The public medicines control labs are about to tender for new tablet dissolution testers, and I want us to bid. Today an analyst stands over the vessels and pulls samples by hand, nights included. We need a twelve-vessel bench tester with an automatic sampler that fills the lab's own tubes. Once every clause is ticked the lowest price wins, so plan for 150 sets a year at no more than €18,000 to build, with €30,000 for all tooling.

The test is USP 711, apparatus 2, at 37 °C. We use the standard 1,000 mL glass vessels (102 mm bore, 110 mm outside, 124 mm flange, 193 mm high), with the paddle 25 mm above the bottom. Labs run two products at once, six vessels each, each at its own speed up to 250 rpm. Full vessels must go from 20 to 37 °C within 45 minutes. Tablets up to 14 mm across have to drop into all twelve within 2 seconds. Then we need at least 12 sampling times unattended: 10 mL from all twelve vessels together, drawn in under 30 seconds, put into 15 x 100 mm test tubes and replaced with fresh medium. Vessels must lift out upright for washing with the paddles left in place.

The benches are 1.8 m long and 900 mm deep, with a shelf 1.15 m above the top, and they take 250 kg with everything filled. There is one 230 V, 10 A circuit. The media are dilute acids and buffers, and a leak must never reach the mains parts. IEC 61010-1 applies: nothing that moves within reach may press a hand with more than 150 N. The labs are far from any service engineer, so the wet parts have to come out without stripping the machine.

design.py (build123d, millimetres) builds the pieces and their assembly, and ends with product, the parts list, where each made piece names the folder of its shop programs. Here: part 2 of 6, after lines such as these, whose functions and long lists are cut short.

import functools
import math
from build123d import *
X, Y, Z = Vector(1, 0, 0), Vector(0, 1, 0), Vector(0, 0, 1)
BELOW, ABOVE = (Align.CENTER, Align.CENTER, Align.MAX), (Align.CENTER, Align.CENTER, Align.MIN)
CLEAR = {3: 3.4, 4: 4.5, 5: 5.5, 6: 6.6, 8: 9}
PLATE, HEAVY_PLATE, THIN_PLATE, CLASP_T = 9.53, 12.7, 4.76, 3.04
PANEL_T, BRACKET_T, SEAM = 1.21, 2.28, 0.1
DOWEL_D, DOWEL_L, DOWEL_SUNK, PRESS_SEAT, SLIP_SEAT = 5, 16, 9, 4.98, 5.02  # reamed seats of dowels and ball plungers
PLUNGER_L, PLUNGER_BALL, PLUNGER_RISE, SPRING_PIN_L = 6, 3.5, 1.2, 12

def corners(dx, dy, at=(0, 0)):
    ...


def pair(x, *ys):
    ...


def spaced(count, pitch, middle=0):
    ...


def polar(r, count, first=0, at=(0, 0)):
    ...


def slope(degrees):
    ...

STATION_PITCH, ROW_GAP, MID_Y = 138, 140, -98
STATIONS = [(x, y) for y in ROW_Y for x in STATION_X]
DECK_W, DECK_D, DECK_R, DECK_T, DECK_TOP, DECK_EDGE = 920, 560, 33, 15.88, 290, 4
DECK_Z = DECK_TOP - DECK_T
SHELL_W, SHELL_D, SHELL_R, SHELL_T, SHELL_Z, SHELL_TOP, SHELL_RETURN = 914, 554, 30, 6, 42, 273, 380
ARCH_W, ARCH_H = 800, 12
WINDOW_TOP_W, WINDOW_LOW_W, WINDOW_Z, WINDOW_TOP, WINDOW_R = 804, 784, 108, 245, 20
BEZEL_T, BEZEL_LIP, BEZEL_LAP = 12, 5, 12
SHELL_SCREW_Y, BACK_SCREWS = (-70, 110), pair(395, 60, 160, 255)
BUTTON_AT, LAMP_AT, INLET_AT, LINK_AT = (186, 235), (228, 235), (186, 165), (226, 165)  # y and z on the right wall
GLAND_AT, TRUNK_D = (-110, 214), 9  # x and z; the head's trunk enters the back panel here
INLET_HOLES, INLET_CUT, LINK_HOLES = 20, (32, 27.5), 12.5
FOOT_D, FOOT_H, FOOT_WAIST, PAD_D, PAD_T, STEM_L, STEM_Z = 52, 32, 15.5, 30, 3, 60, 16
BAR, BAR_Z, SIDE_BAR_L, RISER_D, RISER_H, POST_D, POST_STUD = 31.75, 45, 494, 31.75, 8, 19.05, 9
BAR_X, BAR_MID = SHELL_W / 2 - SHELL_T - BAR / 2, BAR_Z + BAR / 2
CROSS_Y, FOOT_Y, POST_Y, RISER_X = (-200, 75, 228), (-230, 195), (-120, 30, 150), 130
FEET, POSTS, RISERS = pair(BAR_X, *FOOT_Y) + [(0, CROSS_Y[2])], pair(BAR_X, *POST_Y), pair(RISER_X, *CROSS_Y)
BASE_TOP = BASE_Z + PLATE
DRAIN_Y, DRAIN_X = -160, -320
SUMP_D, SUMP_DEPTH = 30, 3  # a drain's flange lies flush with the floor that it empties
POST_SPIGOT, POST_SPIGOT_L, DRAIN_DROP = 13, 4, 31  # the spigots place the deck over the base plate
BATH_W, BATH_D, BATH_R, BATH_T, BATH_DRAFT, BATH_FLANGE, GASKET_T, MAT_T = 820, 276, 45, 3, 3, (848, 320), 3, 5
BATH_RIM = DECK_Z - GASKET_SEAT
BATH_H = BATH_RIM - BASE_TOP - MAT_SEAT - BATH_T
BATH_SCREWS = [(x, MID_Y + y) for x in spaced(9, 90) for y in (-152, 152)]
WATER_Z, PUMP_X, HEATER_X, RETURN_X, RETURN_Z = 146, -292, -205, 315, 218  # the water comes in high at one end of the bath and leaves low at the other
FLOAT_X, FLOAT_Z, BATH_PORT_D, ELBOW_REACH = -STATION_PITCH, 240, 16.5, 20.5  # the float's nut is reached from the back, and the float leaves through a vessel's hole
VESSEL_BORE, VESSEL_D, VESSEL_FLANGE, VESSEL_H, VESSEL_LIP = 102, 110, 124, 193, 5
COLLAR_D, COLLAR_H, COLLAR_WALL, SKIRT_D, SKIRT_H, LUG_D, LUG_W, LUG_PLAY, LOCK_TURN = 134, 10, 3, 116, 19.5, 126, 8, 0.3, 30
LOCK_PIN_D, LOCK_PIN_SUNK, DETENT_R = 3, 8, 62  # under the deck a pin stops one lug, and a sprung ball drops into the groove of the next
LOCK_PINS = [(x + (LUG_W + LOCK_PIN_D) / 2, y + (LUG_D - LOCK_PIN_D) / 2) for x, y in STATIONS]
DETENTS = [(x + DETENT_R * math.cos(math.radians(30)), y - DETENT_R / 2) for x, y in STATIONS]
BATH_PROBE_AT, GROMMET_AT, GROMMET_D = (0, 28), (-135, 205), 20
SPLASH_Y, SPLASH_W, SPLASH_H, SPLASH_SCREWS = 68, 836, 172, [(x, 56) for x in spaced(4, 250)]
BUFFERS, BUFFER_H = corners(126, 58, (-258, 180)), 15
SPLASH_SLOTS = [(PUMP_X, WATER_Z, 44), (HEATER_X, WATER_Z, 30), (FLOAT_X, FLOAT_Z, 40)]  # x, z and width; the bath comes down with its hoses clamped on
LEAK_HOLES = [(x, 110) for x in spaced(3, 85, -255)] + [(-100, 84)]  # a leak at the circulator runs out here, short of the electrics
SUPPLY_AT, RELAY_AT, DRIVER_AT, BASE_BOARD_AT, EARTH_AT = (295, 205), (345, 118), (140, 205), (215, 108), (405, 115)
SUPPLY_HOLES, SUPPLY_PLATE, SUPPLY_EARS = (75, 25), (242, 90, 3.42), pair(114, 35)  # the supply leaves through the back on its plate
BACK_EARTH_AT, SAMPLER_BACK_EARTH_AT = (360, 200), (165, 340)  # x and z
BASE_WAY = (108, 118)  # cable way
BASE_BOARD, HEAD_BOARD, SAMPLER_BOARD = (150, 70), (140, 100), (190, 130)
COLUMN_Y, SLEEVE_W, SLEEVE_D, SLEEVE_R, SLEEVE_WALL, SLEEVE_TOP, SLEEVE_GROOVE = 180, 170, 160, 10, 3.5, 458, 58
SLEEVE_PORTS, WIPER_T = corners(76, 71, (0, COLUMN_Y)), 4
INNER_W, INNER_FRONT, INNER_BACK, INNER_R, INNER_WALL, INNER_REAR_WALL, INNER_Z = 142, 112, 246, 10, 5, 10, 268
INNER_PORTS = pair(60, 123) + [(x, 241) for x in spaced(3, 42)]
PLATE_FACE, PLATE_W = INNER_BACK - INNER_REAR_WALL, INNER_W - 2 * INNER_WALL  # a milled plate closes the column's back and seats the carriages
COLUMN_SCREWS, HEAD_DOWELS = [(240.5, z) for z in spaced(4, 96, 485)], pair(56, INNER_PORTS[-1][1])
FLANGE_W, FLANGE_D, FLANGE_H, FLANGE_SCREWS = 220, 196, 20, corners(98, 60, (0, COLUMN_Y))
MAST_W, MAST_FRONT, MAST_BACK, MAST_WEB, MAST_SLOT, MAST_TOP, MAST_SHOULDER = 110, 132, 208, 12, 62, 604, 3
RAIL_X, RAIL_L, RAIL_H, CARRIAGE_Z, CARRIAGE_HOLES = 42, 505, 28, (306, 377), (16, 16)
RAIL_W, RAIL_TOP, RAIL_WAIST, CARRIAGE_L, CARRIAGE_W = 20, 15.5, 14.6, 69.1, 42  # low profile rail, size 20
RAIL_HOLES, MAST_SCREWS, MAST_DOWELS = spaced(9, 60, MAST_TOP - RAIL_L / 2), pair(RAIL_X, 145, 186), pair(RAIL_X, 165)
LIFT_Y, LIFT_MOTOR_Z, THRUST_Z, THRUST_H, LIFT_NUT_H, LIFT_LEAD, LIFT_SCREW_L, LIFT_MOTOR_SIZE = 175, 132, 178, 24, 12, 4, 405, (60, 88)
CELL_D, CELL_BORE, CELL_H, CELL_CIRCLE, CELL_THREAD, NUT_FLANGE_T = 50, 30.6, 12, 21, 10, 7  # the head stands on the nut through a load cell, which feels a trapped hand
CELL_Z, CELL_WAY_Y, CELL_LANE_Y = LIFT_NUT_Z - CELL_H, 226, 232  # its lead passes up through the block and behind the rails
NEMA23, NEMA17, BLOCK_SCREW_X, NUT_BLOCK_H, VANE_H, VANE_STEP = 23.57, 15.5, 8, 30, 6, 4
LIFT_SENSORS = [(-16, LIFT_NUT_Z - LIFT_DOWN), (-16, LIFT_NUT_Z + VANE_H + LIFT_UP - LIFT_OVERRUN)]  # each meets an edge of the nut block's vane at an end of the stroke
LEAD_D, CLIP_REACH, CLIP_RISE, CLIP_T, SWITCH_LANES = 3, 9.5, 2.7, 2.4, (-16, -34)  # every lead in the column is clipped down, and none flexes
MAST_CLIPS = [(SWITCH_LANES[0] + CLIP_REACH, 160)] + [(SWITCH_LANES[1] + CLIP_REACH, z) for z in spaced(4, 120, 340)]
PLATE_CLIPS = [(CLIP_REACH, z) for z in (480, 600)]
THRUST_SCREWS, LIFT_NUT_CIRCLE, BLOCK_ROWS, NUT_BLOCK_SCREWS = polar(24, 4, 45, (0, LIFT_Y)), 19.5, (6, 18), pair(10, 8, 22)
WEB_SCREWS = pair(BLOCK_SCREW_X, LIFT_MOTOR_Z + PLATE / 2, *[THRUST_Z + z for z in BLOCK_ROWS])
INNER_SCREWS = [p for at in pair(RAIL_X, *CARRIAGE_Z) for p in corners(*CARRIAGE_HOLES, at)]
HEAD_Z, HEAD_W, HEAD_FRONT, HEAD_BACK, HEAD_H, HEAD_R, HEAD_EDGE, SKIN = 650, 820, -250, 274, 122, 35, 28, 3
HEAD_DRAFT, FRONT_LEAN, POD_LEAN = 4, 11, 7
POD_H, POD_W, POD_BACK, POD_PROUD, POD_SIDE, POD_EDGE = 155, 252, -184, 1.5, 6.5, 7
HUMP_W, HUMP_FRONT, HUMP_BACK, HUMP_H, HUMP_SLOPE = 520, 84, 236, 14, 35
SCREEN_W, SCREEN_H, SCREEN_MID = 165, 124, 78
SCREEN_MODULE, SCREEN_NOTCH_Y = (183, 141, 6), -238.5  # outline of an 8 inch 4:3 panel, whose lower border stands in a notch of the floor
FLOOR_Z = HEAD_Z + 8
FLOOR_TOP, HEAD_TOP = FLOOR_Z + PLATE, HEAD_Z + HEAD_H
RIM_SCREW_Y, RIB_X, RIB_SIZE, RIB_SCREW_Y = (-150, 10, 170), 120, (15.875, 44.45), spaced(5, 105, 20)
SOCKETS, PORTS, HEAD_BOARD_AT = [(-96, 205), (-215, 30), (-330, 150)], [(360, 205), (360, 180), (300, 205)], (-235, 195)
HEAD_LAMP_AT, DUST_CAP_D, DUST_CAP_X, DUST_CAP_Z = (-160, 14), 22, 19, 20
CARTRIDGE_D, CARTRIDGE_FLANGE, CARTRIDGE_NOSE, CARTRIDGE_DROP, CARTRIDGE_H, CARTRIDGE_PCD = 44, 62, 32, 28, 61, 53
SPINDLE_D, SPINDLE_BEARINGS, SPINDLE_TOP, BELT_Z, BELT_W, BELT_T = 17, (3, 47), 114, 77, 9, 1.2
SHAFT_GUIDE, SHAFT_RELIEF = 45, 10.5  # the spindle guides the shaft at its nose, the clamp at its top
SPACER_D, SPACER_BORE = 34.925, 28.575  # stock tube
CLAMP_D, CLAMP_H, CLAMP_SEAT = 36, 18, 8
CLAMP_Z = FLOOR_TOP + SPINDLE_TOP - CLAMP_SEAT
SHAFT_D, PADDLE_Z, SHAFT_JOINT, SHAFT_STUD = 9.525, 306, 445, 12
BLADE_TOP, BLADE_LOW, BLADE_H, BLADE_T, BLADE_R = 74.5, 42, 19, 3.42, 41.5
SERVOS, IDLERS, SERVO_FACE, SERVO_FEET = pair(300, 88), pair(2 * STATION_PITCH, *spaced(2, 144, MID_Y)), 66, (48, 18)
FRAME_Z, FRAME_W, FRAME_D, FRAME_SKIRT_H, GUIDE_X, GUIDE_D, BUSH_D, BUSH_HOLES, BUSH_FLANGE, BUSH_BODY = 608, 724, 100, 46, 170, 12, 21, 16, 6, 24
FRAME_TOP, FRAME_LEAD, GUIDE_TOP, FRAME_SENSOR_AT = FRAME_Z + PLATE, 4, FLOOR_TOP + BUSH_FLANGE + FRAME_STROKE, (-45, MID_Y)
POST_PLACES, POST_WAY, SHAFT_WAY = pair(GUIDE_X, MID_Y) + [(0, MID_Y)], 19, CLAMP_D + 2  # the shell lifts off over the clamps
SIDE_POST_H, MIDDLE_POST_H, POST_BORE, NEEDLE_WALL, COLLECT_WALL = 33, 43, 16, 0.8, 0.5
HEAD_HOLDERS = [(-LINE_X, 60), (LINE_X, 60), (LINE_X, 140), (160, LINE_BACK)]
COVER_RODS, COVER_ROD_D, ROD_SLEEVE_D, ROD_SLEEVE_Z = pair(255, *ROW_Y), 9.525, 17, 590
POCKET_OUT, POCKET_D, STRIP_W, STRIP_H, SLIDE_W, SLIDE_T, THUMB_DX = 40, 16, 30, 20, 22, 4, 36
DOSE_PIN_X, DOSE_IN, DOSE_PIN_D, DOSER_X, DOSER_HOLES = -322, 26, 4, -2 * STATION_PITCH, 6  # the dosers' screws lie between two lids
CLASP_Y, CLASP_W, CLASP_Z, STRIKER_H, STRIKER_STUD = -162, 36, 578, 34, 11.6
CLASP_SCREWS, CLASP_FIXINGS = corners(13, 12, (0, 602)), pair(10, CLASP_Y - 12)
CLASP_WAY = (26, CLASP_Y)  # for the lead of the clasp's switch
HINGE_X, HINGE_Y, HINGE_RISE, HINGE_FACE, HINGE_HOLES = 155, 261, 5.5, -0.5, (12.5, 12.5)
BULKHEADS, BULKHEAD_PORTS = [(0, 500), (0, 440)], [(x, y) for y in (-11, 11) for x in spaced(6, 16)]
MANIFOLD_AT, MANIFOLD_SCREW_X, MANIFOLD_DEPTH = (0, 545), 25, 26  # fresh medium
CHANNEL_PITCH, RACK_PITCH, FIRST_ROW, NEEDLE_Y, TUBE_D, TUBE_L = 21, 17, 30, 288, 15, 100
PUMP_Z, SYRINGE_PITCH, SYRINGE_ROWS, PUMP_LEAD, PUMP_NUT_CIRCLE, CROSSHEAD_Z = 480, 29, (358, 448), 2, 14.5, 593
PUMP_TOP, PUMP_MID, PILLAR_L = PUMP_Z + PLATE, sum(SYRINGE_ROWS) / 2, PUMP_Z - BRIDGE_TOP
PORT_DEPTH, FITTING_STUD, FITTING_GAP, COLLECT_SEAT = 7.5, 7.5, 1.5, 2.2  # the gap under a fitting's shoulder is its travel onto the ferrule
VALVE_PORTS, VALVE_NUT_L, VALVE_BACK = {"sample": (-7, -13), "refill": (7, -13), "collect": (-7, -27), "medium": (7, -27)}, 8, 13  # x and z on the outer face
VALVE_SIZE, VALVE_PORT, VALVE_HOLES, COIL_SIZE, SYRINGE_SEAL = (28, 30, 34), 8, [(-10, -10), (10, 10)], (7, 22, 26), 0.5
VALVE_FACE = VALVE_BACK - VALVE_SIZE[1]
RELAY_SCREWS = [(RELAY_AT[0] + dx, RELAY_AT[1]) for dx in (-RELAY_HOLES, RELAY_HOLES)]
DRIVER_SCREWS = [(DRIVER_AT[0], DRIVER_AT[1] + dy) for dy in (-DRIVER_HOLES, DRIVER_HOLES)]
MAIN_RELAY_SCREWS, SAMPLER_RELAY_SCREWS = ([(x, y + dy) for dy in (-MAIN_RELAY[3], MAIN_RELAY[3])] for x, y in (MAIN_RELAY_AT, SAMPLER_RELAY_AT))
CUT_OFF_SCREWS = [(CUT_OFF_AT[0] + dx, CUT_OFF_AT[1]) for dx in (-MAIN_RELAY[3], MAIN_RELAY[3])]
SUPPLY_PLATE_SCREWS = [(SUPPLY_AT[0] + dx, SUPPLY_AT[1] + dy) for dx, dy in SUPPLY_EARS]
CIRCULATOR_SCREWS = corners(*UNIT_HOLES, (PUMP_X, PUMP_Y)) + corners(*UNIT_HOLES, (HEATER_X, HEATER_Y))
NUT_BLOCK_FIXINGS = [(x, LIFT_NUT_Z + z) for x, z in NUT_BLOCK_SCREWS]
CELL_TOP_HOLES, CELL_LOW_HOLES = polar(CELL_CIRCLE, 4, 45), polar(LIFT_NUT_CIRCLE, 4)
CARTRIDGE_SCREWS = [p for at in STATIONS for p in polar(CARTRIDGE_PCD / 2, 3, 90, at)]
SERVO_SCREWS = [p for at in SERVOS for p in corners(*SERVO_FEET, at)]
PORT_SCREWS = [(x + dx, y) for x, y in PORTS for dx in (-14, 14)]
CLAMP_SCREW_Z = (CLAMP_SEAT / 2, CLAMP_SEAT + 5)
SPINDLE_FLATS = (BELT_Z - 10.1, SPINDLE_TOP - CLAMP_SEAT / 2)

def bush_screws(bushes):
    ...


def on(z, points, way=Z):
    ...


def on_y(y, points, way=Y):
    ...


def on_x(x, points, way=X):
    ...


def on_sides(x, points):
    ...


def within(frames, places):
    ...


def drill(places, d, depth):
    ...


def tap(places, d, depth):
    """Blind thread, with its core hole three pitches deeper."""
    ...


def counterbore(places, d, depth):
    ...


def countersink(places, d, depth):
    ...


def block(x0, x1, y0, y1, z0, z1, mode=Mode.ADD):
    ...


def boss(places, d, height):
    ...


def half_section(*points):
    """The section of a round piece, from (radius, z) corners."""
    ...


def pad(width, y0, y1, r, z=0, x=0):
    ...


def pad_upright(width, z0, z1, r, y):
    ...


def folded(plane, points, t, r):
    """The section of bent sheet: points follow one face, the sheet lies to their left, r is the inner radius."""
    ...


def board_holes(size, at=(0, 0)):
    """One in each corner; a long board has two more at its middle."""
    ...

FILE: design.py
def make_panel_button(d, behind):
    with BuildPart() as button:
        revolve(half_section((0, -behind), (d / 2, -behind), (d / 2, 0), (d / 2 + 1.5, 0), (d / 2 + 1.5, 0.8), (d / 2, 2), (d / 2 - 2, 2), (d / 2 - 2, 1.2), (0, 1.2)), Axis.Z)
    return button.part


def make_mains_inlet():
    """IEC 60320 C14 with a fuse drawer; its screws lie along x."""
    with BuildPart() as inlet:
        with BuildSketch():
            Polygon((-25, -4), (-15, -18), (15, -18), (25, -4), (25, 4), (15, 18), (-15, 18), (-25, 4), align=None)
        extrude(amount=3)
        Box(INLET_CUT[1] - 0.5, INLET_CUT[0] - 0.5, 24, align=BELOW)
        chamfer(inlet.edges().filter_by(Axis.Z).group_by(Axis.Z)[0], 1.5)
        block(-12, 12, -3, 13, -14, 3, Mode.SUBTRACT)
        with Locations((-7, 3, -14), (0, 7, -14), (7, 3, -14)):
            Box(2, 4, 14, align=ABOVE)
        drill(on(3, pair(INLET_HOLES, 0)), 3.4, 3)
    return inlet.part


def make_link_socket():
    with BuildPart() as socket:
        extrude(pad(32, -16, 16, 3), amount=2)
        boss([(0, 0, -12)], 19, 12)
        boss([(0, 0, 2)], 20, 10)
        drill(on(2, corners(LINK_HOLES, LINK_HOLES)), 3.4, 2)
    return socket.part


def make_head_socket():
    """With its dust cap, which hangs on a strap beside the plug."""
    with BuildPart() as socket:
        revolve(half_section((0, -16), (8, -16), (8, 0), (11, 0), (11, 2), (10, 2), (10, 12), (0, 12)), Axis.Z)
        with BuildSketch(Plane.XZ):
            with BuildLine():
                Polyline((10, 0.5), (DUST_CAP_X + 16, 0.5), (DUST_CAP_X + 16, DUST_CAP_Z), (DUST_CAP_X + 14.5, DUST_CAP_Z), (DUST_CAP_X + 14.5, 2), (10, 2), close=True)
            make_face()
        extrude(amount=1.5, both=True)
        with BuildSketch(Plane.YZ.offset(DUST_CAP_X)):
            with Locations((0, DUST_CAP_Z)):
                Circle(DUST_CAP_D / 2)
                with PolarLocations(DUST_CAP_D / 2, 12):
                    Circle(1.2, mode=Mode.SUBTRACT)
        extrude(amount=10)
        boss(on_x(DUST_CAP_X + 10, [(0, DUST_CAP_Z)]), 6, 7)
        drill(on_x(DUST_CAP_X, [(0, DUST_CAP_Z)], -X), 18, 8)
    return socket.part


def make_head_lamp():
    with BuildPart() as lamp:
        revolve(half_section((0, -16), (8, -16), (8, 0), (12, 0), (12, 1), (10, 2), (0, 2)), Axis.Z)
    return lamp.part


def make_plug():
    """Circular plug; its coupling ring screws onto an M20 socket. Ring and gland nut are fluted."""
    with BuildPart() as plug:
        revolve(half_section((0, 12), (10, 12), (10, 3), (12.5, 3), (12.5, 17), (9, 19), (8, 34), (9.5, 34), (9.5, 44), (5, 48), (0, 48)), Axis.Z)
        for r, z in ((12.5, 6), (9.5, 35)):
            with BuildSketch(Plane.XY.offset(z)):
                with PolarLocations(r + 0.4, 10):
                    Circle(1.2)
            extrude(amount=13, mode=Mode.SUBTRACT)
    return plug.part


def make_data_port():
    with BuildPart() as port:
        extrude(pad(38, -7, 7, 3), amount=20)
        Box(14.5, 7, PLATE, align=BELOW)
        block(-6.3, 6.3, -2.6, 2.6, -PLATE, 0, Mode.SUBTRACT)
        drill(on(0, pair(14, 0), -Z), 3, 8)
    return port.part


def make_grommet():
    with BuildPart() as grommet:
        revolve(half_section((8, -8), (GROMMET_D / 2, -8), (GROMMET_D / 2, 0), (13, 0), (13, 2), (8, 3)), Axis.Z)
    return grommet.part


def make_sheet_grommet(t):
    r = GROMMET_D / 2
    with BuildPart() as grommet:
        revolve(half_section((8, -t - 3), (r - 0.5, -t - 3), (r + 0.8, -t), (r, -t), (r, 0), (13, 0), (13, 2), (8, 3)), Axis.Z)
    return grommet.part


def make_screen():
    """The glass stands on z = 0, in the window; the panel's border is bonded behind the wall, and the computer lies behind it."""
    with BuildPart() as screen:
        extrude(pad(SCREEN_W - 0.6, 0.3 - SCREEN_H / 2, SCREEN_H / 2 - 0.3, 2.4), amount=SKIN - 0.3)
        Box(*SCREEN_MODULE, align=BELOW)
        Box(140, 90, 20, align=BELOW)
    return screen.part


def make_clasp():
    """Push-push grab catch with its jaws open; z = 0 where the striker meets it."""
    with BuildPart() as clasp:
        with BuildSketch(Plane.XZ):
            Polygon((-10, 0), (-10, -5), (-8, -13), (-13, -12), (-16, -4), (-18, 0), (-18, 46), (18, 46), (18, 0), (16, -4), (13, -12), (8, -13), (10, -5), (10, 0), align=None)
        extrude(amount=6, both=True)
        drill(on_y(-6, [(x, z - CLASP_Z) for x, z in CLASP_SCREWS], -Y), 3.4, 12)
    return clasp.part


def make_spring_pin(d):
    """ISO 8752, as fitted; z = 0 at its upper end."""
    with BuildPart() as pin:
        Cylinder(d / 2, SPRING_PIN_L, align=BELOW)
        chamfer(pin.edges().filter_by(GeomType.CIRCLE), 0.1 * d)
        Hole(0.3 * d)
        block(-0.06 * d, 0.06 * d, -d, 0, -SPRING_PIN_L, 0, Mode.SUBTRACT)
    return pin.part


def make_doser_case():
    """Miniature linear actuator, its rod toward -x."""
    with BuildPart() as case:
        block(-16, 26, -8, 8, 0, 16)
        drill(on_x(-16, [(0, 9)], -X), 6.1, 40)
        drill(on(0, pair(DOSER_HOLES, 0), -Z), 3, 5)
    return case.part


def make_doser_rod():
    reach = DOSE_PIN_X - DOSER_X
    with BuildPart() as rod:
        boss(on_x(reach, [(0, 9)]), 6, 44)
        block(reach - 4, reach + 4, -4, 4, SLIDE_T + 0.1, 13)
        drill(on(13, [(reach, 0)]), DOSE_PIN_D, 13)
    return rod.part


def make_syringe_barrel():
    """Its tip seats on a seal in the valve while its shoulder still stands clear of the plate."""
    tip = SYRINGE_SEAL - PLATE - VALVE_PORT
    with BuildPart() as barrel:
        revolve(half_section((1, tip), (4, tip), (4, 1), (13.8, 1), (13.8, 9), (13.3, 9), (13.3, 78), (13.8, 78), (13.8, 86), (11.5, 86), (11.5, 8), (1, 8)), Axis.Z)
    return barrel.part


def make_syringe_plunger():
    top = CROSSHEAD_Z - PUMP_TOP
    with BuildPart() as plunger:
        revolve(half_section((0, 8.5), (11.47, 8.5), (11.47, 19), (7, 19), (7, top), (2, top), (2, top - 10), (0, top - 10)), Axis.Z)
    return plunger.part


def make_valve():
    """A manifold with the syringe's port on top; each of the four solenoid valves underneath joins it to one port at -y, and a relief valve opens downward."""
    (width, _, height), (pitch, reach, high) = VALVE_SIZE, COIL_SIZE
    with BuildPart() as valve:
        block(-width / 2, width / 2, VALVE_FACE, VALVE_BACK, -height, 0)
        for x in spaced(len(VALVE_PORTS), pitch):
            block(x - pitch / 2 + 0.2, x + pitch / 2 - 0.2, VALVE_FACE, VALVE_FACE + reach, -height - high, -height)
        boss(on_y(VALVE_FACE, VALVE_PORTS.values(), -Y), 7, VALVE_NUT_L)
        boss(on(-height, [(9, VALVE_BACK - 4)], -Z), 7, 12)
        drill(on(0, [(0, 0)]), 8, VALVE_PORT)
        drill(on(0, VALVE_HOLES), 3, 8)
    return valve.part


def make_manifold():
    """Its inlet passes out through the panel at z = 0; twelve outlets point inward."""
    with BuildPart() as manifold:
        block(-48, 48, -18, 18, -16, 0)
        boss(on(-16, BULKHEAD_PORTS, -Z), 8, MANIFOLD_DEPTH - 16)
        boss([(0, 0, 0)], 10, 16)
        drill(on(16, [(0, 0)]), 3.2, 16)
        drill(on(0, pair(MANIFOLD_SCREW_X, 0)), 3, 8)
    return manifold.part


def flutes(r, z, height):
    """The grip of a finger-tight nut."""
    with BuildSketch(Plane.XY.offset(z)) as grooves:
        with PolarLocations(r + 0.3, 8):
            Circle(0.8)
    extrude(grooves.sketch, amount=height, mode=Mode.SUBTRACT)


def make_union(behind, height):
    """Flat-bottom M6 union with its finger-tight nut, for 1.6 tube."""
    with BuildPart() as union:
        revolve(half_section((0.5, -behind), (3, -behind), (3, 0), (4.2, 0), (4.2, height - 1), (3.4, height), (0.5, height)), Axis.Z)
        flutes(4.2, 4, height)
    return union.part


def make_needle_fitting():
    with BuildPart() as fitting:
        revolve(half_section((0.5, -FITTING_STUD), (3, -FITTING_STUD), (3, 0), (4.2, 0), (4.8, 2), (4.8, 18), (2.6, 19), (2.6, 22), (4.2, 23), (4.2, 32), (0.5, 32)), Axis.Z)
        flutes(4.8, 4, 16)
        flutes(4.2, 21, 11)
    return fitting.part


def make_sample_tube():
    r = TUBE_D / 2
    with BuildPart() as tube:
        revolve(half_section((0, 0), (r - 4, 0), (r, 5), (r, TUBE_L), (r - 1, TUBE_L), (r - 1, 5.4), (r - 4.4, 1), (0, 1)), Axis.Z)
    return tube.part


def make_hinge_leaf(side):
    """The pin along x; side 1 is the fixed leaf, with the outer knuckles and the pin."""
    with BuildPart() as leaf:
        block(-20, 20, min(side * 6, side * 20), max(side * 6, side * 20), -HINGE_RISE, HINGE_FACE)
        for x0, x1 in ((-20, -10), (10, 20)) if side > 0 else ((-9.9, 9.9),):
            boss(on_x(x0, [(0, 0)]), 10.8, x1 - x0)
            block(x0, x1, min(side * 2, side * 6), max(side * 2, side * 6), -HINGE_RISE + 1, HINGE_FACE)
        if side > 0:
            boss(on_x(-10, [(0, 0)]), 5, 20)
        else:
            drill(on_x(10, [(0, 0)]), 5.04, 20)
        countersink(on(HINGE_FACE, pair(HINGE_HOLES[0], side * HINGE_HOLES[1])), 4, HINGE_RISE)
    return leaf.part


# Tester: frame, shell, deck and bath

CENTRE = [(0, 0)]


def about_middle(points):
    return [(x, y - MID_Y) for x, y in points]


def make_foot():
    with BuildPart() as foot:
        with BuildSketch(Plane.XZ):
            with BuildLine():
                Polyline((18, FOOT_H), (0, FOOT_H), (0, 0), (19, 0))
                ThreePointArc((19, 0), (FOOT_D / 2, FOOT_WAIST), (18, FOOT_H))
            make_face()
        revolve(axis=Axis.Z)
        drill(on(0, CENTRE, -Z), PAD_D + 0.5, 1)
        tap(on(FOOT_H, CENTRE), 12, 20)
    return foot.part


def side_bar(side):
    with BuildPart() as bar:
        Box(BAR, SIDE_BAR_L, BAR)
        drill(on(BAR / 2, [(0, y) for y in FOOT_Y]), 12, BAR)
        drill(on_x(side * BAR / 2, [(y, 0) for y in FOOT_Y], X * side), CLEAR[6], 5)
        counterbore(on(-BAR / 2, [(0, y) for y in POST_Y], -Z), 8, BAR)
        counterbore(on_x(side * BAR / 2, [(y, 0) for y in CROSS_Y], X * side), 8, BAR)
        tap(on_x(side * BAR / 2, [(y, 0) for y in SHELL_SCREW_Y], X * side), 4, 12)
        if side < 0:
            drill(on_x(-BAR / 2, [(DRAIN_Y, 0)], -X), 16, BAR)  # M16 x 1.5 for the drain
    return bar.part


def make_left_bar():
    return side_bar(-1)


def make_right_bar():
    return side_bar(1)


def make_cross_bar():
    with BuildPart() as bar:
        Box(2 * BAR_X - BAR, BAR, BAR)
        tap(on_sides(BAR_X - BAR / 2, CENTRE), 8, 20)
        counterbore(on(-BAR / 2, pair(RISER_X, 0), -Z), 8, BAR)
        drill(on(BAR / 2, CENTRE), 12, BAR)
    return bar.part


def make_riser():
    with BuildPart() as riser:
        Cylinder(RISER_D / 2, RISER_H, align=ABOVE)
        Hole(CLEAR[8] / 2)
    return riser.part


def make_base_plate():
    with BuildPart() as plate:
        extrude(pad(SHELL_W - 2 * SHELL_T - 2, SHELL_T + 1 - SHELL_D / 2, SHELL_D / 2 - SHELL_T - 1, SHELL_R - SHELL_T), amount=PLATE)
        extrude(pad(MAST_SLOT + 1, LIFT_Y - 32, LIFT_Y + 32, 4.5), amount=PLATE, mode=Mode.SUBTRACT)  # the lift motor sinks through here
        extrude(pad(48, DRAIN_Y - 16, DRAIN_Y + 16, 12, x=DRAIN_X - 6), amount=PLATE, mode=Mode.SUBTRACT)
        drill(on(PLATE, [(x, MAST_FRONT - 3) for x in SWITCH_LANES]), 14, PLATE)
        drill(on(PLATE, [BASE_WAY]), 26, PLATE)
        drill(on(PLATE, LEAK_HOLES), 20, PLATE)
        drill(on(PLATE, POSTS), POST_SPIGOT, PLATE)
        drill(on(PLATE, MAST_DOWELS), SLIP_SEAT, PLATE)
        drill(on(PLATE, RISERS), 8, PLATE)
        drill(on(PLATE, MAST_SCREWS + SLEEVE_PORTS), CLEAR[6], PLATE)
        drill(on(PLATE, SPLASH_SCREWS + BUFFERS + RELAY_SCREWS + DRIVER_SCREWS + MAIN_RELAY_SCREWS + CUT_OFF_SCREWS + SUPPLY_PLATE_SCREWS + [EARTH_AT]), 4, PLATE)
        drill(on(PLATE, board_holes(BASE_BOARD, BASE_BOARD_AT)), 3, PLATE)
    return plate.part


def make_deck_post():
    r, top, pilot = POST_D / 2, DECK_Z - BASE_TOP, POST_SPIGOT / 2 - 0.03
    spigot = [(0, -POST_SPIGOT_L), (pilot - 1, -POST_SPIGOT_L), (pilot, 1 - POST_SPIGOT_L), (pilot, 0)]
    with BuildPart() as post:
        revolve(half_section(*spigot, (r, 0), (r, top), (2.3, top), (2.3, top + 1.6), (3, top + 1.6), (3, top + POST_STUD - 0.7), (2.3, top + POST_STUD), (0, top + POST_STUD)), Axis.Z)
        tap(on(-POST_SPIGOT_L, CENTRE, -Z), 8, 22 + POST_SPIGOT_L)
    return post.part


def deck_outline():
    return pad(DECK_W, -DECK_D / 2, DECK_D / 2, DECK_R)


def column_notch():
    """Open to the rear, so that deck and bath lift out forward under the raised head."""
    return pad(SLEEVE_W + 1, COLUMN_Y - (SLEEVE_D + 1) / 2, DECK_D / 2 + SLEEVE_R, SLEEVE_R)


def make_deck():
    with BuildPart() as deck:
        extrude(deck_outline(), amount=DECK_T)
        fillet(deck.edges().group_by(Axis.Z)[-1], DECK_EDGE)
        with BuildSketch():
            with Locations(*STATIONS):
                Circle(SKIRT_D / 2 + 0.3)
                with PolarLocations(LUG_D / 2 - 8.5, 3, 90 + LOCK_TURN):  # notches for the collar's lugs
                    Circle(10)
            add(column_notch())
        extrude(amount=DECK_T, mode=Mode.SUBTRACT)
        drill(on(DECK_T, [GROMMET_AT]), GROMMET_D, DECK_T)
        drill(on(DECK_T, [BATH_PROBE_AT]), 6, DECK_T)
        drill(on(DECK_T, FLANGE_SCREWS), CLEAR[4], DECK_T)
        tap(on(0, POSTS, -Z), 6, POST_STUD + 1.2)
        tap(on(0, BATH_SCREWS, -Z), 4, 8.5)
        drill(on(0, LOCK_PINS, -Z), LOCK_PIN_D, LOCK_PIN_SUNK)
        drill(on(0, DETENTS, -Z), PRESS_SEAT, PLUNGER_L + 1)
    return deck.part


def window_outline(grow, plane=Plane.XY):
    """The bath's window, in x and height."""
    low, top = WINDOW_LOW_W / 2 + grow, WINDOW_TOP_W / 2 + grow
    with BuildSketch(plane) as window:
        Polygon((-low, WINDOW_Z - grow), (low, WINDOW_Z - grow), (top, WINDOW_TOP + grow), (-top, WINDOW_TOP + grow), align=None)
        fillet(window.vertices(), WINDOW_R + grow)
    return window.sketch


def inlet_place(x, at):
    """The mains inlet on the right wall, its screws one above the other."""
    return Location(Plane((x, *at), Z, X))


def inlet_screws(places):
    return within(places, on(0, pair(INLET_HOLES, 0)))


def link_screws(places):
    return within(places, on(0, corners(LINK_HOLES, LINK_HOLES)))


def cut_mains_inlet(place, t, d):
    with Locations(place):
        Box(INLET_CUT[1], INLET_CUT[0], t, align=BELOW, mode=Mode.SUBTRACT)
    drill(inlet_screws([place]), d, t)


def cut_link_socket(place, t, d):
    drill([place], 19.5, t)
    drill(link_screws([place]), d, t)


def make_base_shell():
    x, y, front = SHELL_W / 2, SHELL_D / 2, Plane.XZ.offset(SHELL_D / 2)
    with BuildPart() as shell:
        wrap = [(-SHELL_RETURN, y), (-x, y), (-x, -y), (x, -y), (x, y), (SHELL_RETURN, y)]
        extrude(folded(Plane.XY.offset(SHELL_Z), wrap, SHELL_T, SHELL_R - SHELL_T), amount=SHELL_TOP - SHELL_Z, dir=Z)
        extrude(window_outline(0, front), amount=SHELL_T, dir=Y, mode=Mode.SUBTRACT)
        with BuildSketch(front):
            with BuildLine():
                arch = ThreePointArc((-ARCH_W / 2, SHELL_Z), (0, SHELL_Z + ARCH_H), (ARCH_W / 2, SHELL_Z))
                Line(arch @ 1, arch @ 0)
            make_face()
        extrude(amount=SHELL_T, dir=Y, mode=Mode.SUBTRACT)
        drill(on_sides(x, [(y, BAR_MID) for y in SHELL_SCREW_Y]), CLEAR[4], SHELL_T)
        drill(on_x(-x, [(DRAIN_Y, BAR_MID)], -X), 17, SHELL_T)
        drill(on_x(x, [BUTTON_AT]), 22.2, SHELL_T)
        drill(on_x(x, [LAMP_AT]), 12.2, SHELL_T)
        cut_mains_inlet(inlet_place(x, INLET_AT), SHELL_T, 3)
        cut_link_socket(inlet_place(x, LINK_AT), SHELL_T, 3)
        drill(on_y(y, BACK_SCREWS), 5, SHELL_T)  # for brass inserts
    return shell.part


def make_window_bezel():
    with BuildPart() as bezel:
        extrude(window_outline(BEZEL_LAP), amount=BEZEL_T)
        extrude(window_outline(-BEZEL_LIP), amount=BEZEL_T, mode=Mode.SUBTRACT)
        chamfer(bezel.faces().sort_by(Axis.Z)[-1].inner_wires()[0].edges(), BEZEL_LIP)
    return bezel.part


def make_back_panel():
    """Its folded tab closes the deck's notch behind the column."""
    top, reach = SHELL_TOP - 4, SHELL_D / 2 + PANEL_T - COLUMN_Y - (SLEEVE_D + 1) / 2
    with BuildPart() as panel:
        extrude(pad(2 * SHELL_RETURN + 50, SHELL_Z + 4, top, 4), amount=PANEL_T)
        extrude(folded(Plane.YZ, [(top, 0), (DECK_TOP, 0), (DECK_TOP, reach)], PANEL_T, 1.2), amount=SLEEVE_W / 2, both=True)
        with BuildSketch():
            with Locations(*[(side * x, z) for side in (-1, 1) for x in spaced(10, 18, 250) for z in (130, 210)]):
                SlotOverall(56, 5, rotation=90)
        extrude(amount=PANEL_T, mode=Mode.SUBTRACT)
        drill(on(PANEL_T, BACK_SCREWS + [BACK_EARTH_AT]), CLEAR[4], PANEL_T)
        drill(on(PANEL_T, [GLAND_AT]), 16.2, PANEL_T)  # for an M16 gland
    return panel.part


def make_splash_wall():
    with BuildPart() as wall:
        extrude(folded(Plane.YZ, [(SPLASH_Y - 20, 0), (SPLASH_Y, 0), (SPLASH_Y, SPLASH_H)], PANEL_T, 1.5), amount=SPLASH_W / 2, both=True)
        drill(on(PANEL_T, SPLASH_SCREWS), CLEAR[4], PANEL_T)
        with BuildSketch(Plane.XZ.offset(-SPLASH_Y)):
            for x, z, width in SPLASH_SLOTS:
                with Locations((x, SPLASH_H)):
                    SlotCenterToCenter(2 * (SPLASH_H + BASE_TOP - z), width, rotation=90)
        extrude(amount=PANEL_T, mode=Mode.SUBTRACT)
    return wall.part


def make_circulator_plate():
    (x0, y0), (x1, y1) = BUFFERS[0], BUFFERS[-1]
    with BuildPart() as plate:
        extrude(pad(x1 - x0 + 20, y0 - 10, y1 + 10, 8, x=(x0 + x1) / 2), amount=THIN_PLATE)
        drill(on(THIN_PLATE, BUFFERS), CLEAR[4], THIN_PLATE)
        drill(on(THIN_PLATE, CIRCULATOR_SCREWS), 4, THIN_PLATE)
    return plate.part


def make_supply_plate():
    length, width, t = SUPPLY_PLATE
    with BuildPart() as plate:
        extrude(pad(length, -width / 2, width / 2, 5), amount=t)
        countersink(on(0, corners(*SUPPLY_HOLES), -Z), 4, t)
        drill(on(t, SUPPLY_EARS), CLEAR[4], t)
    return plate.part


def bath_body(wall):
    """The water's room, or with a wall the outside; z = 0 on top of the flange."""
    with BuildPart() as body:
        extrude(pad(BATH_W + 2 * wall, -BATH_D / 2 - wall, BATH_D / 2 + wall, BATH_R + wall), amount=BATH_H + wall, dir=-Z, taper=BATH_DRAFT)
        fillet(body.edges().group_by(Axis.Z)[0], 12 + wall)
        with Locations((DRAIN_X, DRAIN_Y - MID_Y, -BATH_H - wall)):
            sump = SUMP_D / 2 + wall * slope(45 / 2)
            Cone(sump, sump + SUMP_DEPTH, SUMP_DEPTH, align=BELOW)
    return body.part


def bath_ports():
    """Places on the inside of the bath: suction, float switch and return in its rear wall, and the drain."""
    wall = [(x, BATH_D / 2 - (BATH_RIM - z) * slope(BATH_DRAFT), z - BATH_RIM) for x, z in ((PUMP_X, WATER_Z), (FLOAT_X, FLOAT_Z), (RETURN_X, RETURN_Z))]
    return [Location(Plane(p, X, (0, -1, slope(BATH_DRAFT)))) for p in wall] + on(-BATH_H - SUMP_DEPTH, about_middle([(DRAIN_X, DRAIN_Y)]))


def make_bath():
    with BuildPart() as bath:
        Box(*BATH_FLANGE, BATH_T, align=BELOW)
        add(bath_body(BATH_T))
        add(bath_body(0), mode=Mode.SUBTRACT)
        drill(on(0, about_middle(BATH_SCREWS)), CLEAR[6], BATH_T)
        drill(bath_ports(), BATH_PORT_D, BATH_T + 1)
    return bath.part


def make_bath_gasket():
    with BuildPart() as gasket:
        extrude(pad(BATH_FLANGE[0], -BATH_FLANGE[1] / 2, BATH_FLANGE[1] / 2, 10), amount=GASKET_T)
        extrude(pad(BATH_W + 2, -BATH_D / 2 - 1, BATH_D / 2 + 1, BATH_R), amount=GASKET_T, mode=Mode.SUBTRACT)
        drill(on(GASKET_T, about_middle(BATH_SCREWS)), CLEAR[6], GASKET_T)
    return gasket.part


def make_bath_mat():
    with BuildPart() as mat:
        extrude(pad(BATH_W - 40, 20 - BATH_D / 2, BATH_D / 2 - 20, 25), amount=MAT_T)
        extrude(pad(56, DRAIN_Y - MID_Y - 22, DRAIN_Y - MID_Y + 22, 12, x=DRAIN_X - 6), amount=MAT_T, mode=Mode.SUBTRACT)
    return mat.part


def lug_windows():
    """The steel that forms the top of each lug, with its ramp and its groove for the ball, comes down through these."""
    r, lug_top, side = SKIRT_D / 2, -DECK_T - LUG_PLAY, (LUG_W + 1) / 2
    with BuildPart() as window:
        loft([pad(2 * side, r - 0.6, LUG_D / 2 + 0.3, 0.2, lug_top), pad(2 * side + 2, r - 1, LUG_D / 2 + 0.7, 0.2, COLLAR_WALL)])
        with BuildSketch(Plane.XZ.offset(-r + 0.4)):
            with Locations((0, lug_top)):
                Polygon((-1.7, 0), (-0.7, -1), (0.7, -1), (1.7, 0), align=None)
                Polygon((2.3, 0), (side - 0.2, -1.1), (side - 0.2, 0), align=None)
        extrude(amount=LUG_D / 2 + 0.6 - r, dir=Y)
    return [Rot(0, 0, turn) * window.part for turn in (0, 120, 240)]


def make_vessel_collar():
    r, rim, bore = SKIRT_D / 2, COLLAR_D / 2, VESSEL_D / 2 + 0.4
    with BuildPart() as collar:
        with BuildSketch(Plane.XZ) as section:
            Polygon((bore, COLLAR_WALL), (bore + 0.3, -SKIRT_H), (r - 0.3, -SKIRT_H), (r, 0), (rim, 0), (rim, 2), (rim - 0.4, COLLAR_H - 1), (rim - 1.4, COLLAR_H), (rim - 2.3, COLLAR_H), (rim - 2.5, COLLAR_WALL), align=None)
            fillet(section.vertices().sort_by_distance((rim - 2.5, COLLAR_WALL, 0))[0], 0.5)
        revolve(axis=Axis.Z)
        with BuildSketch(Plane.XY.offset(-SKIRT_H)):
            with PolarLocations(LUG_D / 2 - 3.2, 3, 90):
                Rectangle(6.4, LUG_W)
        extrude(amount=SKIRT_H - DECK_T - LUG_PLAY)
        add(lug_windows(), mode=Mode.SUBTRACT)
    return collar.part


# Tester: column


def mast_section():
    with BuildSketch() as section:
        add(pad(MAST_W, MAST_FRONT, MAST_BACK + MAST_SHOULDER, 0.5))
        add(pad(MAST_SLOT, MAST_FRONT + MAST_WEB, MAST_BACK + 2 * MAST_SHOULDER, 0.5), mode=Mode.SUBTRACT)
    return section.sketch


def rail_seat():
    """From and to in x: the right rail lies against its shoulder, and the left one is set parallel to it."""
    return -RAIL_X - RAIL_W / 2 - 0.5, RAIL_X + RAIL_W / 2

def make_mast():
    top = MAST_TOP - BASE_TOP
    with BuildPart() as mast:
        extrude(mast_section(), amount=top)
        block(*rail_seat(), MAST_BACK, MAST_BACK + MAST_SHOULDER, 0, top, Mode.SUBTRACT)
        tap(on_y(MAST_BACK, pair(RAIL_X, *[z - BASE_TOP for z in RAIL_HOLES])), 5, 12)
        tap(on(0, MAST_SCREWS, -Z), 6, 17)
        tap(on(top, MAST_SCREWS), 5, 13)
        drill(on(0, MAST_DOWELS, -Z), PRESS_SEAT, DOWEL_SUNK + 1)
        drill(on_y(MAST_FRONT, [(x, z - BASE_TOP) for x, z in WEB_SCREWS], -Y), CLEAR[5], MAST_WEB)
        drill(on_y(MAST_FRONT, [(x, z - BASE_TOP) for x, z in LIFT_SENSORS], -Y), 8, MAST_WEB)  # M8 x 1
        tap(on_y(MAST_FRONT, [(x, z - BASE_TOP) for x, z in MAST_CLIPS], -Y), 4, 7)
    return mast.part


def make_mast_cap():
    with BuildPart() as cap:  # the lift's hard stop
        extrude(pad(MAST_W, MAST_FRONT, MAST_BACK - 1, 3), amount=THIN_PLATE)
        drill(on(THIN_PLATE, [(0, LIFT_Y)]), 24, THIN_PLATE)
        countersink(on(THIN_PLATE, MAST_SCREWS), 5, THIN_PLATE)
    return cap.part


def mast_shelf():
    return pad(MAST_SLOT - 0.4, MAST_FRONT + MAST_WEB, MAST_BACK - 1, 2)


def make_lift_motor_plate():
    with BuildPart() as plate:
        extrude(mast_shelf(), amount=PLATE)
        drill(on(PLATE, [(0, LIFT_Y)]), 38.2, PLATE)
        drill(on(PLATE, corners(NEMA23, NEMA23, (0, LIFT_Y))), 5, PLATE)
        tap(on_y(MAST_FRONT + MAST_WEB, pair(BLOCK_SCREW_X, PLATE / 2), -Y), 5, 9.3)
    return plate.part


def make_thrust_block():
    with BuildPart() as thrust:
        extrude(mast_shelf(), amount=THRUST_H)
        drill(on(THRUST_H, [(0, LIFT_Y)]), 32, 20)  # H7 for two 7201 bearings
        drill(on(THRUST_H, [(0, LIFT_Y)]), 27, THRUST_H)
        tap(on(THRUST_H, THRUST_SCREWS), 4, 9)
        tap(on_y(MAST_FRONT + MAST_WEB, pair(BLOCK_SCREW_X, *BLOCK_ROWS), -Y), 5, 9.3)
    return thrust.part


def make_thrust_cap():
    with BuildPart() as cap:
        extrude(pad(48, LIFT_Y - 24, LIFT_Y + 24, 6), amount=THIN_PLATE)  # it holds the screw down when the head jams
        drill(on(THIN_PLATE, [(0, LIFT_Y)]), 27, THIN_PLATE)
        countersink(on(THIN_PLATE, THRUST_SCREWS), 4, THIN_PLATE)
    return cap.part


def make_lift_nut_block():
    front, back = MAST_FRONT + MAST_WEB + 3, PLATE_FACE
    with BuildPart() as carrier:
        with BuildSketch() as outline:
            Polygon((-27, front), (27, front), (27, MAST_BACK - 8), (18, MAST_BACK), (18, back), (-18, back), (-18, MAST_BACK), (-27, MAST_BACK - 8), align=None)
            fillet(outline.vertices().filter_by_position(Axis.Y, front, MAST_BACK), 7)
        extrude(amount=NUT_BLOCK_H)
        block(-30, 30, front, MAST_BACK + 1, LIFT_NUT_H, NUT_BLOCK_H, Mode.SUBTRACT)  # this face meets the mast's cap
        block(-30, 30, front, front + VANE_STEP, VANE_H, NUT_BLOCK_H, Mode.SUBTRACT)  # what stays below is the switches' vane
        drill(on(NUT_BLOCK_H, [(0, LIFT_Y)]), CELL_BORE, NUT_BLOCK_H)  # clear of the nut, so that the cell carries all
        drill(on(NUT_BLOCK_H, [(0, CELL_WAY_Y)]), 9, NUT_BLOCK_H)
        counterbore(within([Pos(0, LIFT_Y, 0)], on(LIFT_NUT_H, CELL_TOP_HOLES)), 4, LIFT_NUT_H)
        tap(on_y(back, NUT_BLOCK_SCREWS), 5, 13)
    return carrier.part


def inner_outline(grow=0):
    """Round in front, nearly square behind."""
    with BuildSketch() as outline:
        add(pad(INNER_W + 2 * grow, INNER_FRONT - grow, INNER_BACK + grow, INNER_R + grow))
        add(pad(INNER_W + 2 * grow, COLUMN_Y, INNER_BACK + grow, 1 + grow))
    return outline.sketch


def inner_section():
    with BuildSketch() as section:
        add(inner_outline())
        add(pad(PLATE_W, INNER_FRONT + INNER_WALL, INNER_BACK + INNER_WALL, 1.5), mode=Mode.SUBTRACT)
        for x, y in INNER_PORTS[:2]:  # screw ports
            add(pad(16.5, y - 7.5, y + 6.5, 4, x=x + math.copysign(1.75, x)))
        with Locations(*INNER_PORTS[:2]):
            Circle(2.5, mode=Mode.SUBTRACT)
    return section.sketch


def make_inner_column():
    top = FLOOR_Z - INNER_Z
    with BuildPart() as column:
        extrude(inner_section(), amount=top)
        tap(on(top, INNER_PORTS[:2]), 6, 18)
        countersink(on_sides(INNER_W / 2, [(y, z - INNER_Z) for y, z in COLUMN_SCREWS]), 4, INNER_WALL)
    return column.part


def make_carriage_plate():
    """It lies flat: the carriages' face on z = 0, its height along y."""
    half, top = PLATE_W / 2 - 0.05, FLOOR_Z - INNER_Z
    with BuildPart() as plate:
        block(-half, half, 0, top, 0, INNER_REAR_WALL)
        counterbore(on(INNER_REAR_WALL, [(x, z - INNER_Z) for x, z in INNER_SCREWS + NUT_BLOCK_FIXINGS]), 5, INNER_REAR_WALL)
        tap(on_sides(half, [(z - INNER_Z, y - PLATE_FACE) for y, z in COLUMN_SCREWS]), 4, 12.5)
        tap(on_y(top, [(x, y - PLATE_FACE) for x, y in INNER_PORTS[2:]]), 6, 18)
        drill(on(INNER_REAR_WALL, [(-x, z - INNER_Z) for x, z in PLATE_CLIPS]), 4, INNER_REAR_WALL)
        drill(on_y(top, [(x, y - PLATE_FACE) for x, y in HEAD_DOWELS]), PRESS_SEAT, DOWEL_SUNK + 1)
    return plate.part


def sleeve_outline(grow=0):
    return pad(SLEEVE_W + 2 * grow, COLUMN_Y - SLEEVE_D / 2 - grow, COLUMN_Y + SLEEVE_D / 2 + grow, SLEEVE_R + grow)


def sleeve_section():
    with BuildSketch() as section:
        add(sleeve_outline())
        add(sleeve_outline(-SLEEVE_WALL), mode=Mode.SUBTRACT)
        with Locations(*SLEEVE_PORTS):
            Circle(6.5)
            Circle(2.5, mode=Mode.SUBTRACT)
        with Locations(*pair(SLEEVE_GROOVE, COLUMN_Y - SLEEVE_D / 2 - 1.2, COLUMN_Y + SLEEVE_D / 2 + 1.2)):
            Circle(2.2, mode=Mode.SUBTRACT)
    return section.sketch


def make_column_sleeve():
    top = SLEEVE_TOP - BASE_TOP
    with BuildPart() as sleeve:
        extrude(sleeve_section(), amount=top)
        drill(on(0, SLEEVE_PORTS, -Z) + on(top, SLEEVE_PORTS), 6, 17)
    return sleeve.part


def make_column_wiper():
    with BuildPart() as wiper:
        extrude(sleeve_outline(), amount=WIPER_T)
        extrude(inner_outline(0.5), amount=WIPER_T, mode=Mode.SUBTRACT)
        drill(on(WIPER_T, SLEEVE_PORTS), CLEAR[6], WIPER_T)
    return wiper.part


def flange_outline():
    return pad(FLANGE_W, COLUMN_Y - FLANGE_D / 2 - 4, COLUMN_Y + FLANGE_D / 2 - 4, 12)


def make_column_flange():
    with BuildPart() as flange:
        extrude(flange_outline(), amount=FLANGE_H)
        fillet(flange.edges().group_by(Axis.Z)[-1], DECK_EDGE)
        extrude(column_notch(), amount=FLANGE_H, mode=Mode.SUBTRACT)
        tap(on(0, FLANGE_SCREWS, -Z), 4, 11)
    return flange.part


# Tester: head


def head_outline(z, inset=0):
    """The head's outline at a height above its rim."""
    side = z * slope(HEAD_DRAFT) + inset
    return pad(HEAD_W - 2 * side, HEAD_FRONT + z * slope(FRONT_LEAN) + inset, HEAD_BACK - side, HEAD_R + 2 - inset, z)


def head_body(wall=0, below=0):
    """The head with its screen pod and hump; with a wall, the room inside."""
    with BuildPart() as body:
        with BuildSketch(Plane.XY.offset(-below)):
            with Locations((0, HEAD_BACK - HEAD_W / 2)):
                Rectangle(*[HEAD_W - 2 * (wall - below * slope(HEAD_DRAFT))] * 2)
        extrude(amount=HEAD_H - wall + below, taper=HEAD_DRAFT)
        split(bisect_by=Plane((0, HEAD_FRONT + wall, 0), z_dir=(0, 1, -slope(FRONT_LEAN))))
        fillet(body.edges().filter_by(lambda e: e.bounding_box().size.Z > 1), HEAD_R - wall)
        fillet(body.edges().group_by(Axis.Z)[-1], HEAD_EDGE - wall)
    with BuildPart() as pod:
        loft([pad(POD_W - 2 * (z * slope(POD_SIDE) + wall), HEAD_FRONT - POD_PROUD + z * slope(POD_LEAN) + wall, POD_BACK - z * slope(HEAD_DRAFT) - wall, POD_EDGE + 2 - wall, z) for z in (-below, POD_H - wall)], ruled=True)
        fillet(pod.edges().group_by(Axis.Z)[-1], POD_EDGE - wall)
    with BuildPart() as hump:
        inset = wall * slope((90 - HUMP_SLOPE) / 2)
        extrude(pad(HUMP_W - 2 * inset, HUMP_FRONT + inset, HUMP_BACK - inset, 40 - inset, HEAD_H - wall - 1), amount=HUMP_H + 1, taper=HUMP_SLOPE)
        fillet(hump.edges().group_by(Axis.Z)[-1], 12 - wall)
    head = body.part + pod.part + hump.part
    return head.fillet(SKIN + wall, new_edges(body.part, pod.part, hump.part, combined=head).filter_by(lambda e: e.center().Z > 1))


def screen_plane():
    return Plane((0, HEAD_FRONT - POD_PROUD + SCREEN_MID * slope(POD_LEAN), SCREEN_MID), X, (0, -1, slope(POD_LEAN)))


def screen_window():
    return pad_upright(SCREEN_W, SCREEN_MID - SCREEN_H / 2, SCREEN_MID + SCREEN_H / 2, 2.5, HEAD_FRONT - POD_PROUD)


def rim_screws():
    """Places on the outside of the head's shell, level with the floor plate."""
    z = FLOOR_Z + PLATE / 2 - HEAD_Z
    return [p for side in (-1, 1) for p in on_x(side * (HEAD_W / 2 - z * slope(HEAD_DRAFT)), [(y, z) for y in RIM_SCREW_Y], Vector(side, 0, slope(HEAD_DRAFT)))]


def make_head_shell():
    with BuildPart() as shell:
        add(head_body())
        add(head_body(SKIN, 1), mode=Mode.SUBTRACT)
        extrude(screen_window(), amount=25, dir=Y, mode=Mode.SUBTRACT)
        drill(on(HEAD_H, STATIONS), SHAFT_WAY, SKIN)
        drill(on(HEAD_H, POST_PLACES), POST_WAY, SKIN)
        drill(rim_screws(), CLEAR[3], SKIN + 1)
    return shell.part


def post_cap(height):
    r = POST_WAY / 2
    with BuildPart() as cap:
        revolve(half_section((POST_BORE / 2, -SKIN), (r - 0.1, -SKIN), (r - 0.1, 0), (12, 0), (12, 2), (r, 3), (r, height), (0, height), (0, height - 2), (POST_BORE / 2, height - 2)), Axis.Z)
        fillet(cap.edges().group_by(Axis.Z)[-1], 2)
    return cap.part


def make_side_post():
    return post_cap(SIDE_POST_H)


def make_middle_post():
    return post_cap(MIDDLE_POST_H)


def make_head_floor():
    with BuildPart() as floor:
        extrude(Pos(0, 0, HEAD_Z - FLOOR_TOP) * head_outline(FLOOR_TOP - HEAD_Z, SKIN + 0.2), amount=PLATE)
        with BuildSketch():
            add(pad(MAST_W + 6, MAST_FRONT - 4, MAST_BACK + 22, 6))  # the mast and the load cell's lead rise through here
            add(pad(96, INNER_FRONT + INNER_WALL - 1, MAST_FRONT + 10, 4))  # and the upper switch with its lead here
            add(pad(SCREEN_MODULE[0] + 10, HEAD_FRONT - 10, SCREEN_NOTCH_Y, 4.5))
            with Locations(*PORTS):
                RectangleRounded(17, 9, 2)
        extrude(amount=PLATE, mode=Mode.SUBTRACT)
        for points, d in ((STATIONS, CARTRIDGE_NOSE), (pair(GUIDE_X, MID_Y), BUSH_D), ([(0, MID_Y)], 22.2), (COVER_RODS, ROD_SLEEVE_D), (INNER_PORTS + [CLASP_WAY], CLEAR[6]), (HEAD_DOWELS, SLIP_SEAT)):
            drill(on(PLATE, points), d, PLATE)
        threads = ((CARTRIDGE_SCREWS + bush_screws(pair(GUIDE_X, MID_Y)) + CLASP_FIXINGS + HEAD_HOLDERS, 4), (SERVO_SCREWS, 5), (IDLERS + [FRAME_SENSOR_AT], 8), (board_holes(HEAD_BOARD, HEAD_BOARD_AT), 3), (SOCKETS + [HEAD_LAMP_AT], 16))
        for points, d in threads:
            drill(on(PLATE, points), d, PLATE)
        countersink(on(0, pair(RIB_X, *RIB_SCREW_Y), -Z), 6, PLATE)
        countersink(on(0, PORT_SCREWS, -Z), 3, PLATE)
        counterbore(on(0, corners(NEMA17, NEMA17, (0, MID_Y)), -Z), 3, PLATE)
        tap([Pos(0, 0, HEAD_Z - FLOOR_Z) * p * Pos(0, 0, -SKIN) for p in rim_screws()], 3, 10.5)
    return floor.part


def make_head_rib():
    with BuildPart() as rib:
        block(-RIB_SIZE[0] / 2, RIB_SIZE[0] / 2, RIB_SCREW_Y[0] - 15, RIB_SCREW_Y[-1] + 15, 0, RIB_SIZE[1])
        tap(on(0, [(0, y) for y in RIB_SCREW_Y], -Z), 6, 13)
        tap(on(RIB_SIZE[1], [(0, CELL_LANE_Y - CLIP_REACH)]), 4, 9)
    return rib.part


def make_cartridge():
    nose, flange, r, top, (low, high) = CARTRIDGE_NOSE / 2 - 0.02, CARTRIDGE_FLANGE / 2, CARTRIDGE_D / 2, CARTRIDGE_H, SPINDLE_BEARINGS
    outside = [(nose - 1, -CARTRIDGE_DROP), (nose, 1 - CARTRIDGE_DROP), (nose, 0), (flange, 0), (flange, 5), (r, 5), (r, top - 0.5), (r - 0.5, top)]
    seat = [(18, top), (17.5, top - 0.5), (17.5, high + 11.6), (18.5, high + 11.6), (18.5, high + 10), (17.5, high + 10), (17.5, low)]  # H7 for 6003, DIN 472 groove
    throat = [(14, low), (14, low - 1), (11, low - 1), (11, 6 - CARTRIDGE_DROP), (13, 6 - CARTRIDGE_DROP), (13, 0.5 - CARTRIDGE_DROP), (13.5, -CARTRIDGE_DROP)]
    with BuildPart() as cartridge:
        revolve(half_section(*outside, *seat, *throat), Axis.Z)
        drill(on(5, polar(CARTRIDGE_PCD / 2, 3, 90)), CLEAR[4], 5)
    return cartridge.part


def make_bearing_spacer():
    with BuildPart() as spacer:
        Cylinder(SPACER_D / 2, SPINDLE_BEARINGS[1] - SPINDLE_BEARINGS[0] - 10, align=ABOVE)
        Hole(SPACER_BORE / 2)
    return spacer.part


def make_spindle():
    r, bore, low, (lower, upper) = SPINDLE_D / 2, SHAFT_D / 2 + 0.015, 1 - CARTRIDGE_DROP, SPINDLE_BEARINGS
    outside = [(r - 0.6, low), (r, low + 1.5), (r, lower + 10), (r + 2, lower + 10), (r + 2, upper), (r, upper), (r, SPINDLE_TOP - 0.5), (r - 0.5, SPINDLE_TOP)]
    inside = [(SHAFT_RELIEF / 2, SPINDLE_TOP), (SHAFT_RELIEF / 2, low + SHAFT_GUIDE), (bore, low + SHAFT_GUIDE - 0.17), (bore, low)]
    with BuildPart() as spindle:
        revolve(half_section(*outside, *inside), Axis.Z)
        for z in SPINDLE_FLATS:
            block(r - 0.5, r, -r, r, z - 3.175, z + 3.175, Mode.SUBTRACT)
    return spindle.part


def make_shaft_clamp():
    r, seat, bore = CLAMP_D / 2, SPINDLE_D / 2 + 0.02, SHAFT_D / 2 + 0.015
    with BuildPart() as clamp:
        with BuildSketch(Plane.XZ):
            with BuildLine():
                Polyline((r, CLAMP_H - 2), (r, CLAMP_H), (bore, CLAMP_H), (bore, CLAMP_SEAT), (seat, CLAMP_SEAT), (seat, 0), (r, 0), (r, 2))
                ThreePointArc((r, 2), (r - 1.5, CLAMP_H / 2), (r, CLAMP_H - 2))
            make_face()
        revolve(axis=Axis.Z)
        drill(on_x(r, [(0, z) for z in CLAMP_SCREW_Z]), 4, r)
    return clamp.part


def make_upper_shaft():
    r, top = SHAFT_D / 2, CLAMP_Z + CLAMP_H - SHAFT_JOINT
    with BuildPart() as shaft:
        revolve(half_section((0, 0), (r, 0), (r, top - 0.6), (r - 0.6, top), (0, top)), Axis.Z)
        tap(on(0, CENTRE, -Z), 6, SHAFT_STUD + 2)
    return shaft.part


def make_paddle_shaft():
    r, top = SHAFT_D / 2, SHAFT_JOINT - PADDLE_Z
    with BuildPart() as shaft:
        revolve(half_section((0, 0), (r, 0), (r, top), (2.3, top), (2.3, top + 2), (3, top + 2), (3, top + SHAFT_STUD - 0.7), (2.3, top + SHAFT_STUD), (0, top + SHAFT_STUD)), Axis.Z)
        block(-r, r, -BLADE_T / 2 - 0.04, BLADE_T / 2 + 0.04, 0, BLADE_H, Mode.SUBTRACT)
    return shaft.part
